**Product**
A bare frame for a six-inch FPV freestyle quadcopter, sold as a kit.

**Who needs it and why**
- Drone builders and kit sellers fit their own motors, boards, camera and battery.
- Their pilots crash often. They want cheap frames that can be mended at the field.

**Must fit**
- Four propellers of 152.4 mm, with at least 35 mm between neighbouring tips.
- Motors of 22xx to 24xx size: M3 screws on 16 to 19 mm circles, 8 mm clearance for the shaft clip.
- Flight electronics: M3 on a 30.5 mm square, up to 20 mm tall.
- Camera: 28 mm wide, 26 high, 12 deep, with a 14 mm lens. Each side has two M2 holes, one central and one 7 mm above it.
- Video aerial: SMA socket, 6.5 mm hole.
- Battery on top, or underneath on a 15 mm strap.

**Targets**
- Thrust: 15 N per motor; flying weight about 680 g.
- Battery and action camera: 260 g together, held through full-thrust pull-outs.
- A motor mount moves no more than 2 mm at full thrust and survives a 100 N vertical knock.
- Camera tilt from 0 to 70 degrees, in steps of 15 degrees or finer, locked against slipping.
- Frame mass: 150 g at most, with fasteners.
- Size without propellers: within 250 x 270 x 42 mm, to suit the carry case.
- Crash repair at the field with one hex key, electronics left in place.
- Outdoor use, with damp grass and constant motor vibration.

**Volume and cost**
- 3,000 frames a year.
- Cost to make: €20, fasteners included. This is a firm ceiling; report whatever has to give.

**Maker**
A small-products firm with machining, sheet-metal, moulding, printing and assembly shops, and regular suppliers of stock, castings, coatings and fasteners.

## Design

**What the frame has to carry**

Four motors at 15 N lift 60 N. On 680 g that is about 9 g, so the 260 g of battery and action camera (2.6 N) press on their seat with 23 N in a pull-out. The other load is on the motor mounts: 15 N up in flight, 100 N in a knock. The frame has no drive of its own. It holds four rotor axes and one camera axis.

I set the rotors on a square. Neighbouring tips 35 mm apart need a motor diagonal of about 265 mm, but a propeller would then pass the nose, in plan, by only 4 mm. At 250 mm it would overlap the nose. I take 275 mm: the motors stand 194.5 mm apart, the tips clear each other by 42 mm and the nose by 8.7 mm. More length would buy air, but a mount's deflection grows with the cube of its arm.

**Arms that come off**

A single plate with four arms would be simplest, but one broken arm scraps it and the electronics must come off. A moulded frame needs a tool; at an assumed €30,000 over 3,000 frames, that is €10 each in the first year, half the ceiling. So I cut four separate arms and clamp their roots between a bottom plate and a small cross-shaped clamp plate. Eight standoffs carry a top plate above them and close the body into a box.

Each arm has two M3 screws, 42.4 and 14.8 mm from the centre. If both passed closed holes, the inner one would have to come out, and so would the board stack's screw at 21.6 mm. Instead the root is an open fork, 3.1 mm wide, which straddles both. With its outer screw out, those two slackened and any lower strap off, the arm slides out along its length and misses the nearest standoff by 0.5 mm. The price is a thin prong, 2.3 mm wide beside the strap slot. The roots end in mitres that butt on their neighbours and square the arms.

The pad runs out in a hooked point on one side. Left and right arms are the same piece turned over, so it is chamfered on both faces.

**The sheet, and what the price does to it**

The arm is 15.2 mm wide and 4 mm thick. Full thrust acts 95 mm beyond the outer screw, which makes 1.43 N m. Across the 3.1 mm hole, 12.1 mm of width remains, with a section modulus of 12.1 x 4² / 6 = 32 mm³, so the stress is about 45 MPa.

Carbon laminate is the obvious sheet. At about 55 GPa the mount would rise 1 mm, and a 100 N knock would make about 300 MPa against 600. But the blanks come to roughly 185 cm² of 4 mm sheet and 215 cm² of 2 mm. At an assumed 8 and 4 cents per cm², that is €23 before any cutting. Aluminium of the same thickness is nearly twice as dense as phenolic and would take the frame past 150 g.

I therefore specify phenolic laminate. It is cheap and light, it routes cleanly, and it insulates beside live boards. It is also far less stiff. At 10 GPa the mount rises 15 x 95³ / (3 x 10,000 x 81) = 5 mm, and at a bending strength of about 130 MPa the arm breaks near 44 N. The ceiling is firm, so I report this rather than hide it. I keep thicknesses that work in carbon, so the same outlines can be cut from it if the ceiling moves.

All the sheet parts are routed, which needs no tool for each shape. Inside corners that receive tabs get 1.1 mm reliefs for a small cutter. Strap slots and lead openings have 0.3 mm chamfers so that edges don't cut webbing or insulation.

**A box set by the camera**

A camera body 26 x 12 mm sweeps a radius of √(13² + 6²) = 14.3 mm as it tilts. With 30 mm between bottom and top plate and the pivot midway, it clears both by 0.7 mm. Standoffs of 25 mm would jam it. The same 30 mm leaves 24 mm above the clamp plate for boards, or 22 mm over the tips of the inner screws.

Friction alone could hold the tilt, but a crash would shift it. Two 1.5 mm camera plates stand in slots in both main plates, 28.3 mm apart. The central M2 screw is the pivot; the upper one sits in an arc of overlapping 2.1 mm holes, 10 degrees apart. Between notches the arc narrows to 1.7 mm, so a 2 mm screw can't pass. It locks from 0 to 80 degrees. The top plate's nose is forked, 20 mm wide, to let the lens look up.

The standoffs are turned from 6061-T6, 6 mm at the ends and 5 mm at the waist, and anodised. Steel would weigh almost three times as much.

**Straps, wires and fasteners**

The top plate has two slots 43 mm long for the battery strap, a cross slot for the action camera's and windows for the battery lead. With 23 N at one point between standoff rows 62.5 mm apart, its weakest section sees about 40 MPa. Below, a 15 mm strap lies across the clamp plate between the inner nuts, whose rims leave 15.4 mm. Motor wires run along the arms and enter through the open sides. Small slots take cable ties, and the aerial socket has its hole in the tail.

Screws are bought M3 button heads in two lengths: 10 mm for the arms, 8 mm for the standoffs. All take one 2 mm key. The arm screws end in bought press nuts, so no one has to hold a loose nut. All eight are driven from below, with their nuts in the clamp plate. Driven from above, the outer four would end in points 2 mm below the bottom plate. A battery carried there could slip onto them in a crash, and a pierced cell can start a fire. As it is, it meets only round heads.

**Putting it together**

Press the nuts into the clamp plate. Join it to the bottom plate with the four inner screws, half a turn loose. Slide in each arm, its fork round its screw, and start the outer screw. When all mitres butt, tighten crosswise. Then come standoffs, camera plates and top plate. Every screw gets medium threadlocker.

**Check against the brief**

- Propellers: met, 42 mm between tips.
- Motors, boards, camera, aerial and straps: met. The motor slots span 16 to 19 mm circles round an 8 mm hole, the boards' M3 holes lie on a 30.5 mm square and the aerial's hole is 6.5 mm; there is 22 mm for the 20 mm board stack at its tightest.
- Thrust, 15 N: to be tested. The arm sees about 45 MPa, but the bending continues into both lower plates, and their necks near the stack holes need a proof load.
- Mount movement, 2 mm: missed, about 5 mm for the arm alone.
- Knock, 100 N: missed, about 44 N.
- Payload in a pull-out: to be tested. The top plate sees about 40 MPa, but the load runs on through the lower plates, which need the same proof load.
- Camera tilt: met, 0 to 80 degrees in steps of 10.
- Mass: met, 131 g specified. Some 62 cm³ of sheet at 1.4 g/cm³ and 31 g of metal make about 120 g, against 150 g.
- Size: met, 224 x 241 x 37.3 mm over hooks and screws.
- Field repair: met for an arm, with one 2 mm key if the buyer's motor and stack screws take it too; missed for the plates. The bottom and clamp plates need the boards off, and the camera's M2 screws and the aerial socket take other tools. I see no cheap way round this, so I ask the buyer: may those repairs wait for the bench?
- Damp and vibration: to be tested. Phenolic takes up water at its cut edges and creeps under screws, so the clamp may work loose. If a soak and a long shake show that, the edges need a sealer against water and the arm screws need washers to spread their load; neither is in the model yet.
- Cost, €20, at 3,000 a year: not costed. Sheet, router hours, standoffs, fasteners and assembly have to be priced at that volume before release, for phenolic too.

The misses on movement and knock rule this frame out for freestyle flying in phenolic. It should be cut from carbon before it is sold for that, and the ceiling reopened. What a carbon frame costs in all, cutting and fasteners included, has to be worked out first, and the buyer has to agree to it. The model is still in phenolic.

Smaller weak spots remain. At the narrowest, only 1.6 mm of sheet lies outside the upper strap slots and 1.5 mm outside the lower ones; the proof load has to include these strips, with the straps pulled tight. At 80 degrees the lens clears the fork by about 0.3 mm. The screw heads stand 1.7 mm below the bottom plate, so a battery carried there needs a pad. On the clamp plate the points of the outer arm screws stand 0.5 mm past their nuts, so the motor wires have to be taped down beside them, not across them.

design.py (build123d, millimetres) builds the pieces and their assembly, and ends with product, the parts list, where each made piece names the folder of its shop programs. Its other words: bodies: what moves as one, the first standing still; joins: how the copies of a body hold; order: each copy with the way it comes from, and how far; carries: the load of its use; yearly: how many are made in a year; spec: the ratings, loads, sizes and flows of such a product.

FILE: design.py
"""Six-inch FPV freestyle quadcopter frame: four arms clamped in a true X, under a top plate on eight standoffs.

It is the bare frame as it is sold: motors, boards, camera and battery are the buyer's. The nose points to -y.
"""
from math import cos, radians, sin, sqrt, tan

from build123d import *


# Sheet
# The sections are sized for carbon laminate of about 55 GPa and 600 MPa in bending, with the warp along the arm:
# an arm sees 45 MPa and rises 1 mm at full thrust, and sees 300 MPa under a 100 N knock on its pad.
CARBON_LAMINATE = "T300 3K plain-weave carbon and epoxy, plies at 0/90"
LAMINATE = "phenolic laminate"
ARM_T = 4
PLATE_T = 2
CAMERA_T = 1.5
EDGE = 0.3  # chamfer on the outlines of arms and main plates, on strap slots and lead windows, and lead-in for screws and tabs
SCREW_HOLE = 3.2  # fine clearance for M3
RELIEF_D = 1.1  # clears the inside corners of tabs and slots
RELIEF_DEPTH = 0.35

# Arm; x runs from the frame's centre to the motor, and the hook lies on +y
DIAGONAL = 275
MOTOR_X = DIAGONAL / 2
ARM_ANGLE = 45
ARM_W = 15.2
PAD_R = 14.6
PAD_BLEND = 45
HOOK_BACK_R = 48
HOOK_CREST = (MOTOR_X + 7, 14.7)
HOOK_BLEND = 35
HOOK_ANGLE = 45  # of the edge from throat to tip
HOOK_TIP_R = 0.6
HOOK_THROAT = (MOTOR_X + 13.2, 5.3)
HOOK_THROAT_R = 7
SHAFT_HOLE = 8
MOTOR_CIRCLES = (16, 19)  # standard M3 patterns of 22xx to 24xx motors: 16 x 16, 16 x 19, 19 x 19
MOTOR_SLOT_R = sum(MOTOR_CIRCLES) / 4
ROOT_FIT = 3.1  # close fit on M3, of the root's hole and of its fork; its play lets the four mitres butt
FORK_OVERRUN = 0.5  # past the stack's screw, so that a blow along the arm goes into the mitres
PRONG_R = 1  # rounds the fork's tips, as a lead-in

# Arm clamp
OUTER_SQUARE = 60  # outer arm screws, driven from below like the inner ones, so that no point faces a battery there
INNER_SQUARE = 21  # inner arm screws, driven from below; a standard 15 mm strap lies flat between their nuts
STACK_SQUARE = 30.5  # standard 30.5 x 30.5 M3 flight controller stack
OUTER_X, STACK_X = (side / sqrt(2) for side in (OUTER_SQUARE, STACK_SQUARE))
CROTCH = 19  # from the centre to the clamp's front and rear edges
CROTCH_R = 18
STRAP_NOTCH = 15.5  # from the centre to the clamp's sides, which leave the lower strap slots free
STRAP_NOTCH_W = 22.5
STRAP_NOTCH_R = 3.5
NECK = [(24, -5.8, 12), (OUTER_X, -6.4, 0)]  # outer edge of ear and arm root: x, y, corner radius
NECK_BLEND = 10

# Standoffs
STANDOFF_L = 30
STANDOFF_D = 6
STANDOFF_WAIST_D = 5
STANDOFF_END_L = 7
STANDOFF_TAPER_L = 1
STANDOFF_EDGE = 0.2
THREAD_D = 3
THREAD_PITCH = 0.5
THREAD_L = 8
CORE_L = 10
DRILL_POINT = 140
STANDOFF_ROWS = [(13.5, -68), (12.5, -31.5), (15.25, 31), (13.5, 61.5)]  # x to each side, y
LOBE_R = 3.5
NOSE_Y = STANDOFF_ROWS[0][1] - LOBE_R
SPINE_X = 17.3  # half the width of the body at the camera bay

# Camera plates; x runs to the rear, y up
CAMERA_Y = -51
CAMERA_GAP = 28.3  # a standard 28 mm camera's screws draw the plates in until their tabs bear in the slots
CAMERA_H = STANDOFF_L  # between the shoulders, which top and bottom plate clamp
CAMERA_X = (CAMERA_GAP + CAMERA_T) / 2
TAB_L = 6
TAB_PITCH = 17
TAB_PLAY = 0.1
TAB_R = 0.5
CAMERA_WAIST = (10.5, 8)  # corner's x and radius
CAMERA_HIP = (8, 4)  # corner's y and radius
# The camera's body is 28 wide, 26 high and 12 deep, with a 14 mm lens. Each side has two M2 holes:
# the pivot in its middle, and the lock screw's straight above that when the camera looks level.
CAMERA_HOLE = 2.1  # close fit on M2; the ratchet is 1.7 wide between its notches, so the screw can't pass
PIVOT_X = 1  # behind the plate's middle, where body and lens clear floor, standoffs and top plate at every tilt
RATCHET_R = 7  # from the pivot up to the lock screw
TILTS = range(-30, 81, 10)  # notches; those under 0 give 10 to 30 degrees with the plates turned round and the camera 2 mm forward

# Top plate; outlines are the right half's corners: x, y, radius
FORK_X = 10
TOP_OUTLINE = [(FORK_X, -45.3, 2.5), (FORK_X, NOSE_Y, LOBE_R), (SPINE_X, NOSE_Y, LOBE_R), (SPINE_X, -24, 60), (18.8, -13, 30),
               (18.8, 29.5, 8), (16.4, 36.5, 20), (16.4, 63.9, 3.5), (10.2, 67.2, 4), (8.4, 72.6, 2.8)]
TAIL_NOTCH_R = 4.7
TOP_NOTCH_Y = 71.2
TOP_HORN_R = 0.8
KITE = [(0, -13.2, 0.9), (5.2, 0, 1.5), (0, 8.4, 2)]
TOP_KITE_Y = 36
TAIL_VENT = [(-4.6, 1.2, 1.5), (5.8, -13.6, 1.1), (3.7, -1, 1.5), (-4.6, 11.7, 1.3)]
TAIL_VENT_AT = (6, 46)
AERIAL_HOLE = 6.5  # standard SMA bulkhead socket
AERIAL_Y = 61
WINDOW = (16.5, 10, 3)  # width, length, corner radius
WINDOW_PITCH = 14.5
WINDOWS_Y = -8.2
ACCESSORY_SQUARE = 24
ACCESSORY_Y = -7.5
STRAP_SLOT_W = 2
TOP_STRAP_L = 43
TOP_STRAP_AT = (16, 6.2)
CROSS_STRAP_L = 16.5
CROSS_STRAP_Y = -36.3
TIE_SLOT = (5, 2.2)
TIE_PITCH = 7.5
TIES_Y = 14.6

# Bottom plate
TAIL_Y = STANDOFF_ROWS[-1][1] + LOBE_R
WEB_ANGLE = 34  # of the web that leaves each ear for the spine
WEB_R = 5
WEB_X = OUTER_SQUARE / 2 - ARM_W / 2 * sin(radians(WEB_ANGLE))
WEB_Y = OUTER_SQUARE / 2 + ARM_W / 2 * cos(radians(WEB_ANGLE))
WEB = [(SPINE_X, SPINE_X, 0), (WEB_X, WEB_Y, 0), (SPINE_X, WEB_Y - (WEB_X - SPINE_X) * tan(radians(WEB_ANGLE)), WEB_R)]
BOTTOM_NOSE = [(0, -55.4, 12), (11.7, NOSE_Y, 3), (SPINE_X, NOSE_Y, LOBE_R)]
BOTTOM_TAIL = [(SPINE_X, TAIL_Y, LOBE_R), (11.5, TAIL_Y, 3), (8.7, 63.7, 3), (3.5, 68, 0)]
BOTTOM_NOTCH_Y = 65.7
BOTTOM_HORN_R = 0.5
WAIST_R = 22
NOSE_WINDOW = (13, 16.5, 2)
NOSE_WINDOW_Y = -44.5
NOSE_HOLES_AT = (10, -52.3)
NOSE_HOLE_PITCH = 6.7
CHEVRON = [(0, -2.2, 1), (8.2, -5.8, 0.8), (9, -3.9, 0.8), (0, 2.5, 2)]
CHEVRON_Y = -21
LEAD_HOLE = 12.5
LEAD_HOLE_Y = 24.6
BOTTOM_KITE_Y = 51
BOTTOM_STRAP_L = 23
BOTTOM_STRAP_X = 17.4

# Fasteners: ISO 7380 M3 button screws, and KF2-M3 broaching press nuts, which are made for laminate
HEAD_D, HEAD_H, HEAD_RIM, HEAD_FLAT_D, HEAD_DOME_R = 5.7, 1.65, 0.25, 2.5, 3.2
SOCKET_AF, SOCKET_DEPTH = 2, 1.1
SCREW_POINT = 0.35
ARM_SCREW_L = 10
STANDOFF_SCREW_L = 8
NUT_D, NUT_H, NUT_SHANK_L = 5.56, 1.5, 1.53
NUT_HOLE = 4.25  # the nut's 4.68 knurl cuts its way into this hole, and is drawn at the hole's size

# Levels; the frame stands on the heads of its lower screws
BOTTOM_Z = HEAD_H
ARM_Z = BOTTOM_Z + PLATE_T
CLAMP_Z = ARM_Z + ARM_T
TOP_Z = ARM_Z + STANDOFF_L

QUARTERS = [(1, 1), (-1, 1), (-1, -1), (1, -1)]  # in the order of the arms


def both_sides(half):
    """Points or corners on the right, followed by their mirror images on the left."""
    return half + [(-x, *rest) for x, *rest in reversed(half) if x]


def flipped(corners):
    """Corners mirrored from +y to -y, in the same sense of rotation."""
    return [(x, -y, radius) for x, y, radius in reversed(corners)]


def square(side, y=0):
    return [(right * side / 2, y + rear * side / 2) for right, rear in QUARTERS]


STANDOFFS = both_sides(STANDOFF_ROWS)
OUTER_SCREWS = square(OUTER_SQUARE)
INNER_SCREWS = square(INNER_SQUARE)
ROOT_HOLES = [(OUTER_X, 0)]
STACK_HOLES = square(STACK_SQUARE)
TAB_SLOTS = both_sides([(CAMERA_X, CAMERA_Y - TAB_PITCH / 2), (CAMERA_X, CAMERA_Y + TAB_PITCH / 2)])
WINDOWS = [(0, WINDOWS_Y - WINDOW_PITCH / 2), (0, WINDOWS_Y + WINDOW_PITCH / 2)]
TOP_STRAPS = both_sides([TOP_STRAP_AT])
TIE_SLOTS = square(TIE_PITCH, TIES_Y)
ACCESSORY_HOLES = square(ACCESSORY_SQUARE, ACCESSORY_Y)
BOTTOM_STRAPS = both_sides([(BOTTOM_STRAP_X, 0)])
NOSE_HOLES = both_sides([(NOSE_HOLES_AT[0], NOSE_HOLES_AT[1] + k * NOSE_HOLE_PITCH) for k in (-1, 0, 1)])
PIVOT = (PIVOT_X, 0)
NOTCHES = [(PIVOT_X + RATCHET_R * sin(radians(tilt)), RATCHET_R * cos(radians(tilt))) for tilt in TILTS]


def outline(corners):
    """The face inside corners (x, y, radius)."""
    with BuildSketch() as sketch:
        with BuildLine():
            FilletPolyline([corner[:2] for corner in corners], radius=[corner[2] for corner in corners], close=True)
        make_face()
    return sketch.sketch


def nearest(sketch, *points):
    return [sketch.vertices().sort_by_distance((*point, 0))[0] for point in points]


def notched(plan, y, horn_r):
    """A plate's plan with the round notch in its tail, between two rounded horns."""
    with BuildSketch() as sketch:
        add(plan)
        with Locations(Pos(0, y) * Rot(0, 0, 90)):
            Circle(TAIL_NOTCH_R, mode=Mode.SUBTRACT)
        fillet(nearest(sketch, *both_sides([(TAIL_NOTCH_R, y + TAIL_NOTCH_R / 2)])), horn_r)
    return sketch.sketch


def face_edges(part, *levels):
    """The edges of a plate's faces at these heights."""
    return [edge for z in levels for edge in part.edges().filter_by_position(Axis.Z, z - 0.01, z + 0.01)]


def in_arm(x, y):
    """A point of the frame in the coordinates of the rear right arm."""
    c, s = cos(radians(ARM_ANGLE)), sin(radians(ARM_ANGLE))
    return x * c + y * s, y * c - x * s


def ear(heel):
    """The round end and necked side that an arm's root shares with a quarter of the clamp; heel: the other corners."""
    with BuildSketch() as sketch:
        add(outline([(*in_arm(STRAP_NOTCH, STRAP_NOTCH_W / 2), STRAP_NOTCH_R), *NECK, (OUTER_X, ARM_W / 2, 0), *heel]))
        with Locations((OUTER_X, 0)):
            Circle(ARM_W / 2)
        fillet(nearest(sketch, (OUTER_X - ARM_W / 4, NECK[-1][1])), NECK_BLEND)
    return sketch.sketch


def tab_slots():
    """Four slots for the camera plates' tabs, each with a relief across both ends."""
    length, width = TAB_L + TAB_PLAY - RELIEF_D, CAMERA_T + TAB_PLAY
    with BuildSketch() as sketch:
        with Locations(TAB_SLOTS):
            Rectangle(width, length)
            with GridLocations(0, length, 1, 2):
                SlotOverall(width + 2 * RELIEF_DEPTH, RELIEF_D)
    return sketch.sketch


def make_arm():
    """Left and right arms are the same piece, turned over. The root's mitres butt on both neighbours, which squares the arm.

    With its outer screw out and the screws in its fork slackened, it slides out past the standoff; top plate and boards stay on.
    """
    heel = [(ARM_W / 2, ARM_W / 2, 0), (0, 0, 0), (*in_arm(STRAP_NOTCH, 0), 0)]
    beyond_tip = (HOOK_THROAT[0] + PAD_R / tan(radians(HOOK_ANGLE)), HOOK_THROAT[1] + PAD_R)
    with BuildPart() as arm:
        with BuildSketch() as plan:
            # motor pad, with a long curved back that runs out in a hook
            with Locations((MOTOR_X, 0)):
                Circle(PAD_R)
            Polygon((OUTER_X, 0), (MOTOR_X, 0), HOOK_THROAT, beyond_tip, (OUTER_X, beyond_tip[1]), align=None)
            with Locations((HOOK_CREST[0], HOOK_CREST[1] - HOOK_BACK_R)):
                Circle(HOOK_BACK_R, mode=Mode.INTERSECT)
            # shank and root
            with Locations((OUTER_X, 0)):
                Rectangle(MOTOR_X - OUTER_X, ARM_W, align=(Align.MIN, Align.CENTER))
            add(ear(heel))
            fillet(nearest(plan, (MOTOR_X - PAD_R, -ARM_W / 2)), PAD_BLEND)
            fillet(nearest(plan, (MOTOR_X - PAD_R, ARM_W / 2)), HOOK_BLEND)
            fillet(nearest(plan, HOOK_THROAT), HOOK_THROAT_R)
            fillet(nearest(plan, beyond_tip), HOOK_TIP_R)
            # open fork round the inner arm screw and the board stack's screw
            SlotCenterPoint((0, 0), (STACK_X + FORK_OVERRUN, 0), ROOT_FIT, mode=Mode.SUBTRACT)
            fillet(nearest(plan, (0, ROOT_FIT), (0, -ROOT_FIT)), PRONG_R)
        extrude(amount=ARM_T)
        with Locations(ROOT_HOLES):
            Hole(ROOT_FIT / 2)
        chamfer(face_edges(arm, 0, ARM_T), EDGE)
        # motor seat
        with BuildSketch():
            with Locations((MOTOR_X, 0)):
                Circle(SHAFT_HOLE / 2)
                with PolarLocations(MOTOR_SLOT_R, 4, ARM_ANGLE):
                    SlotCenterToCenter((MOTOR_CIRCLES[1] - MOTOR_CIRCLES[0]) / 2, SCREW_HOLE)
        extrude(amount=ARM_T, mode=Mode.SUBTRACT)
    return arm.part


def make_clamp_plate():
    heel = [(CROTCH * sqrt(2) - ARM_W / 2, ARM_W / 2, CROTCH_R), (*in_arm(0, CROTCH), 0), (0, 0, 0), (*in_arm(STRAP_NOTCH, 0), 0)]
    with BuildPart() as plate:
        with BuildSketch():
            add(ear(heel), rotation=ARM_ANGLE)
            mirror(about=Plane.YZ)
            mirror(about=Plane.XZ)
        extrude(amount=PLATE_T)
        with Locations(STACK_HOLES):
            Hole(SCREW_HOLE / 2)
        chamfer(face_edges(plate, 0, PLATE_T), EDGE)
        # the press nuts' seats keep square edges
        with Locations(OUTER_SCREWS + INNER_SCREWS):
            Hole(NUT_HOLE / 2)
    return plate.part


def make_bottom_plate():
    with BuildPart() as plate:
        with BuildSketch() as plan:
            for angle in (ARM_ANGLE, -ARM_ANGLE):
                SlotCenterToCenter(2 * OUTER_X, ARM_W, rotation=angle)
            fillet(nearest(plan, *both_sides([(ARM_W / sqrt(2), 0)])), WAIST_R)
            spine = outline(both_sides(BOTTOM_NOSE + flipped(WEB) + WEB + BOTTOM_TAIL))
            add(notched(spine, BOTTOM_NOTCH_Y, BOTTOM_HORN_R))
        extrude(amount=PLATE_T)
        # ways for the battery's lead and strap
        with BuildSketch():
            with Locations((0, LEAD_HOLE_Y)):
                Circle(LEAD_HOLE / 2)
            with Locations(BOTTOM_STRAPS):
                SlotOverall(BOTTOM_STRAP_L, STRAP_SLOT_W, rotation=90)
        extrude(amount=PLATE_T, mode=Mode.SUBTRACT)
        with Locations(STANDOFFS + STACK_HOLES + OUTER_SCREWS + INNER_SCREWS):
            Hole(SCREW_HOLE / 2)
        chamfer(face_edges(plate, 0), EDGE)
        extrude(tab_slots(), PLATE_T, mode=Mode.SUBTRACT)
        chamfer(face_edges(plate, PLATE_T), EDGE)
        # windows and small holes keep square edges
        with BuildSketch():
            with Locations((0, NOSE_WINDOW_Y)):
                RectangleRounded(*NOSE_WINDOW)
            with Locations((0, CHEVRON_Y)):
                add(outline(both_sides(CHEVRON)))
            with Locations((0, BOTTOM_KITE_Y)):
                add(outline(both_sides(KITE)))
        extrude(amount=PLATE_T, mode=Mode.SUBTRACT)
        with Locations(NOSE_HOLES):
            Hole(SCREW_HOLE / 2)
    return plate.part


def make_top_plate():
    with BuildPart() as plate:
        extrude(notched(outline(both_sides(TOP_OUTLINE)), TOP_NOTCH_Y, TOP_HORN_R), PLATE_T)
        # ways for the battery's lead and the straps
        with BuildSketch():
            with Locations(WINDOWS):
                RectangleRounded(*WINDOW)
            with Locations(TOP_STRAPS):
                SlotOverall(TOP_STRAP_L, STRAP_SLOT_W, rotation=90)
            with Locations((0, CROSS_STRAP_Y)):
                SlotOverall(CROSS_STRAP_L, STRAP_SLOT_W)
        extrude(amount=PLATE_T, mode=Mode.SUBTRACT)
        with Locations(STANDOFFS):
            Hole(SCREW_HOLE / 2)
        chamfer(face_edges(plate, PLATE_T), EDGE)
        extrude(tab_slots(), PLATE_T, mode=Mode.SUBTRACT)
        chamfer(face_edges(plate, 0), EDGE)
        # vents, slots for cable ties and the holes for aerial and accessories keep square edges
        with BuildSketch():
            with Locations(TAIL_VENT_AT):
                add(outline(TAIL_VENT))
            mirror(about=Plane.YZ)
            with Locations((0, TOP_KITE_Y)):
                add(outline(both_sides(KITE)))
            with Locations(TIE_SLOTS):
                SlotOverall(*TIE_SLOT, rotation=90)
        extrude(amount=PLATE_T, dir=(0, 0, 1), mode=Mode.SUBTRACT)
        with Locations((0, AERIAL_Y)):
            Hole(AERIAL_HOLE / 2)
        with Locations(ACCESSORY_HOLES):
            Hole(SCREW_HOLE / 2)
    return plate.part


def make_camera_plate():
    """The camera turns on an M2 screw in the round hole; a second screw locks its tilt in a notch of the ratchet above."""
    tab_in, tab_out = (TAB_PITCH - TAB_L) / 2, (TAB_PITCH + TAB_L) / 2
    shoulder, tab_end = CAMERA_H / 2, CAMERA_H / 2 + PLATE_T
    upper = [(tab_out, *CAMERA_HIP), (tab_out, tab_end, TAB_R), (tab_in, tab_end, TAB_R), (tab_in, shoulder, 0)]
    with BuildPart() as plate:
        with BuildSketch():
            add(outline(both_sides([*flipped(upper), (CAMERA_WAIST[0], 0, CAMERA_WAIST[1]), *upper])))
            with GridLocations(2 * tab_in - RELIEF_D, CAMERA_H, 2, 2):
                Circle(RELIEF_D / 2, mode=Mode.SUBTRACT)
        extrude(amount=CAMERA_T)
        with Locations([PIVOT, *NOTCHES]):
            Hole(CAMERA_HOLE / 2)
    return plate.part


def make_standoff():
    """Waisted, and tapped M3 at both ends."""
    end, waist, thread, core = STANDOFF_D / 2, STANDOFF_WAIST_D / 2, THREAD_D / 2, (THREAD_D - THREAD_PITCH) / 2
    point = core / tan(radians(DRILL_POINT / 2))
    with BuildPart() as standoff:
        with BuildSketch(Plane.XZ):
            Polygon((thread + EDGE, 0), (end - STANDOFF_EDGE, 0), (end, STANDOFF_EDGE), (end, STANDOFF_END_L),
                    (waist, STANDOFF_END_L + STANDOFF_TAPER_L), (waist, STANDOFF_L / 2), (0, STANDOFF_L / 2),
                    (0, CORE_L + point), (core, CORE_L), (core, THREAD_L), (thread, THREAD_L), (thread, EDGE), align=None)
        revolve(axis=Axis.Z)
        mirror(about=Plane.XY.offset(STANDOFF_L / 2))
    return standoff.part


def button_screw(length):
    with BuildPart() as screw:
        with BuildSketch(Plane.XZ):
            with BuildLine():
                Polyline((HEAD_FLAT_D / 2, HEAD_H), (0, HEAD_H), (0, -length), (THREAD_D / 2 - SCREW_POINT, -length),
                         (THREAD_D / 2, SCREW_POINT - length), (THREAD_D / 2, 0), (HEAD_D / 2, 0), (HEAD_D / 2, HEAD_RIM))
                RadiusArc((HEAD_FLAT_D / 2, HEAD_H), (HEAD_D / 2, HEAD_RIM), HEAD_DOME_R)
            make_face()
        revolve(axis=Axis.Z)
        with BuildSketch(Plane.XY.offset(HEAD_H)):
            RegularPolygon(SOCKET_AF / 2, 6, major_radius=False)
        extrude(amount=-SOCKET_DEPTH, mode=Mode.SUBTRACT)
    return screw.part


def make_arm_screw():
    return button_screw(ARM_SCREW_L)


def make_standoff_screw():
    return button_screw(STANDOFF_SCREW_L)


def make_press_nut():
    with BuildPart() as nut:
        Cylinder(NUT_D / 2, NUT_H, align=(Align.CENTER, Align.CENTER, Align.MIN))
        Cylinder(NUT_HOLE / 2, NUT_SHANK_L, align=(Align.CENTER, Align.CENTER, Align.MAX))
        Hole(THREAD_D / 2)
    return nut.part


if __name__ == "__main__":
    arm, camera_plate, standoff = make_arm(), make_camera_plate(), make_standoff()
    arm_screw, standoff_screw, press_nut = make_arm_screw(), make_standoff_screw(), make_press_nut()
    over = Rot(180, 0, 0)
    upright = Plane.YZ.location * Pos(0, 0, -CAMERA_T / 2)
    assembly = Compound(children=[
        Pos(0, 0, BOTTOM_Z) * make_bottom_plate(),  # Bottom plate-1
        Pos(0, 0, ARM_Z) * Rot(0, 0, ARM_ANGLE) * arm,  # Arm-1
        Pos(0, 0, CLAMP_Z) * Rot(0, 0, 180 - ARM_ANGLE) * over * arm,  # Arm-2
        Pos(0, 0, ARM_Z) * Rot(0, 0, 180 + ARM_ANGLE) * arm,  # Arm-3
        Pos(0, 0, CLAMP_Z) * Rot(0, 0, -ARM_ANGLE) * over * arm,  # Arm-4
        Pos(0, 0, CLAMP_Z) * make_clamp_plate(),  # Clamp plate-1
        Pos(0, 0, TOP_Z) * make_top_plate(),  # Top plate-1
        *[Pos(x, CAMERA_Y, ARM_Z + CAMERA_H / 2) * upright * camera_plate for x in (CAMERA_X, -CAMERA_X)],  # Camera plate
        *[Pos(x, y, ARM_Z) * standoff for x, y in STANDOFFS],  # Standoff
        *[Pos(x, y, CLAMP_Z + PLATE_T) * press_nut for x, y in OUTER_SCREWS + INNER_SCREWS],  # Press nut
        *[Pos(x, y, BOTTOM_Z) * over * arm_screw for x, y in OUTER_SCREWS + INNER_SCREWS],  # Arm screw
        *[Pos(x, y, BOTTOM_Z) * over * standoff_screw for x, y in STANDOFFS],  # Standoff screw
        *[Pos(x, y, TOP_Z + PLATE_T) * standoff_screw for x, y in STANDOFFS],  # Standoff screw
    ])


def copies(name, count, first=1):
    return [f"{name}-{number}" for number in range(first, first + count)]


CARBON = "#333337 plastic"
SCREW_STEEL = "alloy steel 42CrMo4"  # class 12.9
NUTS = copies("Press nut", 8)
ARMS = list(zip(copies("Arm", 4), copies("Arm screw", 4), QUARTERS))  # each with its outer screw
UP, DOWN = [0, 0, 1], [0, 0, -1]
THRUST = 15  # newtons from one 2207 motor with a 6-inch propeller at full throttle
PAYLOAD = 2.6  # newtons: a four-cell pack and an action camera
PULL_OUT = 9  # times gravity: full thrust on a flying weight of about 680 g
MOTOR_AT = MOTOR_X * cos(radians(ARM_ANGLE))

# The kit has no joint, drive or cable of its own: it locates the buyer's four rotors and the camera's tilt axis.
product = {
    "name": "Six-inch FPV freestyle quadcopter frame",
    "yearly": 3000,
    "pieces": {
        "Bottom plate": {"folder": "bottom_plate", "material": LAMINATE, "finish": CARBON},
        "Arm": {"folder": "arm", "material": LAMINATE, "finish": CARBON},
        "Clamp plate": {"folder": "clamp_plate", "material": LAMINATE, "finish": CARBON},
        "Top plate": {"folder": "top_plate", "material": LAMINATE, "finish": CARBON},
        "Camera plate": {"folder": "camera_plate", "material": LAMINATE, "finish": CARBON},
        "Standoff": {"folder": "standoff", "material": "aluminium 6061-T6", "finish": "#3a3b46 anodised aluminium"},
        "Press nut": {"bought": "KF2-M3 broaching press nut, knurled", "material": "free-cutting steel 11SMnPb30", "finish": "tin",
                      "threads": [{"male": False, "d": THREAD_D, "pitch": THREAD_PITCH, "from": [0, 0, NUT_H], "to": [0, 0, -NUT_SHANK_L]}]},
        "Arm screw": {"bought": f"ISO7380 M3x{ARM_SCREW_L}", "material": SCREW_STEEL, "finish": "nickel"},
        "Standoff screw": {"bought": f"ISO7380 M3x{STANDOFF_SCREW_L}", "material": SCREW_STEEL, "finish": "nickel"},
    },
    "bodies": {"frame": ["Bottom plate-1"]},
    "joins": [[nut, "Clamp plate-1", "press"] for nut in NUTS],
    "order": [
        {"put": ["Bottom plate-1"]},
        {"group": "clamp", "steps": [{"put": ["Clamp plate-1"]}, {"put": NUTS, "from": UP, "travel": 10}]},
        # The inner screws join the two plates first, half a turn loose. Each arm slides in between the plates, which carry it,
        # with its fork on that screw, and takes its outer screw. All eight are tightened crosswise once the mitres butt.
        {"put": ["@clamp"], "from": UP, "travel": 15},
        {"put": copies("Arm screw", 4, 5), "from": DOWN, "travel": 20},
        *[step for arm, screw, (x, y) in ARMS
          for step in ({"put": [arm], "from": [x, y, 0], "travel": 55}, {"put": [screw], "from": DOWN, "travel": 20})],
        {"put": copies("Standoff", len(STANDOFFS)), "from": UP, "travel": 20},
        {"put": copies("Standoff screw", len(STANDOFFS)), "from": DOWN, "travel": 15},
        {"put": copies("Camera plate", 2), "from": UP, "travel": 40},
        {"put": ["Top plate-1"], "from": UP, "travel": 20},
        {"put": copies("Standoff screw", len(STANDOFFS), len(STANDOFFS) + 1), "from": UP, "travel": 15},
    ],
    "carries": [{"on": ["Top plate-1"], "newtons": PAYLOAD}],
    "spec": {
        "grams": 131,
        "mates": [["Clamp plate-1", f"holes {STACK_SQUARE}"], ["Bottom plate-1", f"holes {STACK_SQUARE}"]],
        "loads": [{"on": arm, "newtons": THRUST, "way": UP, "at": [x * MOTOR_AT, y * MOTOR_AT, CLAMP_Z]} for arm, _, (x, y) in ARMS]
        + [{"on": "Top plate-1", "newtons": PAYLOAD * PULL_OUT, "way": DOWN, "at": [0, TIES_Y, TOP_Z + PLATE_T]}],
    },
}
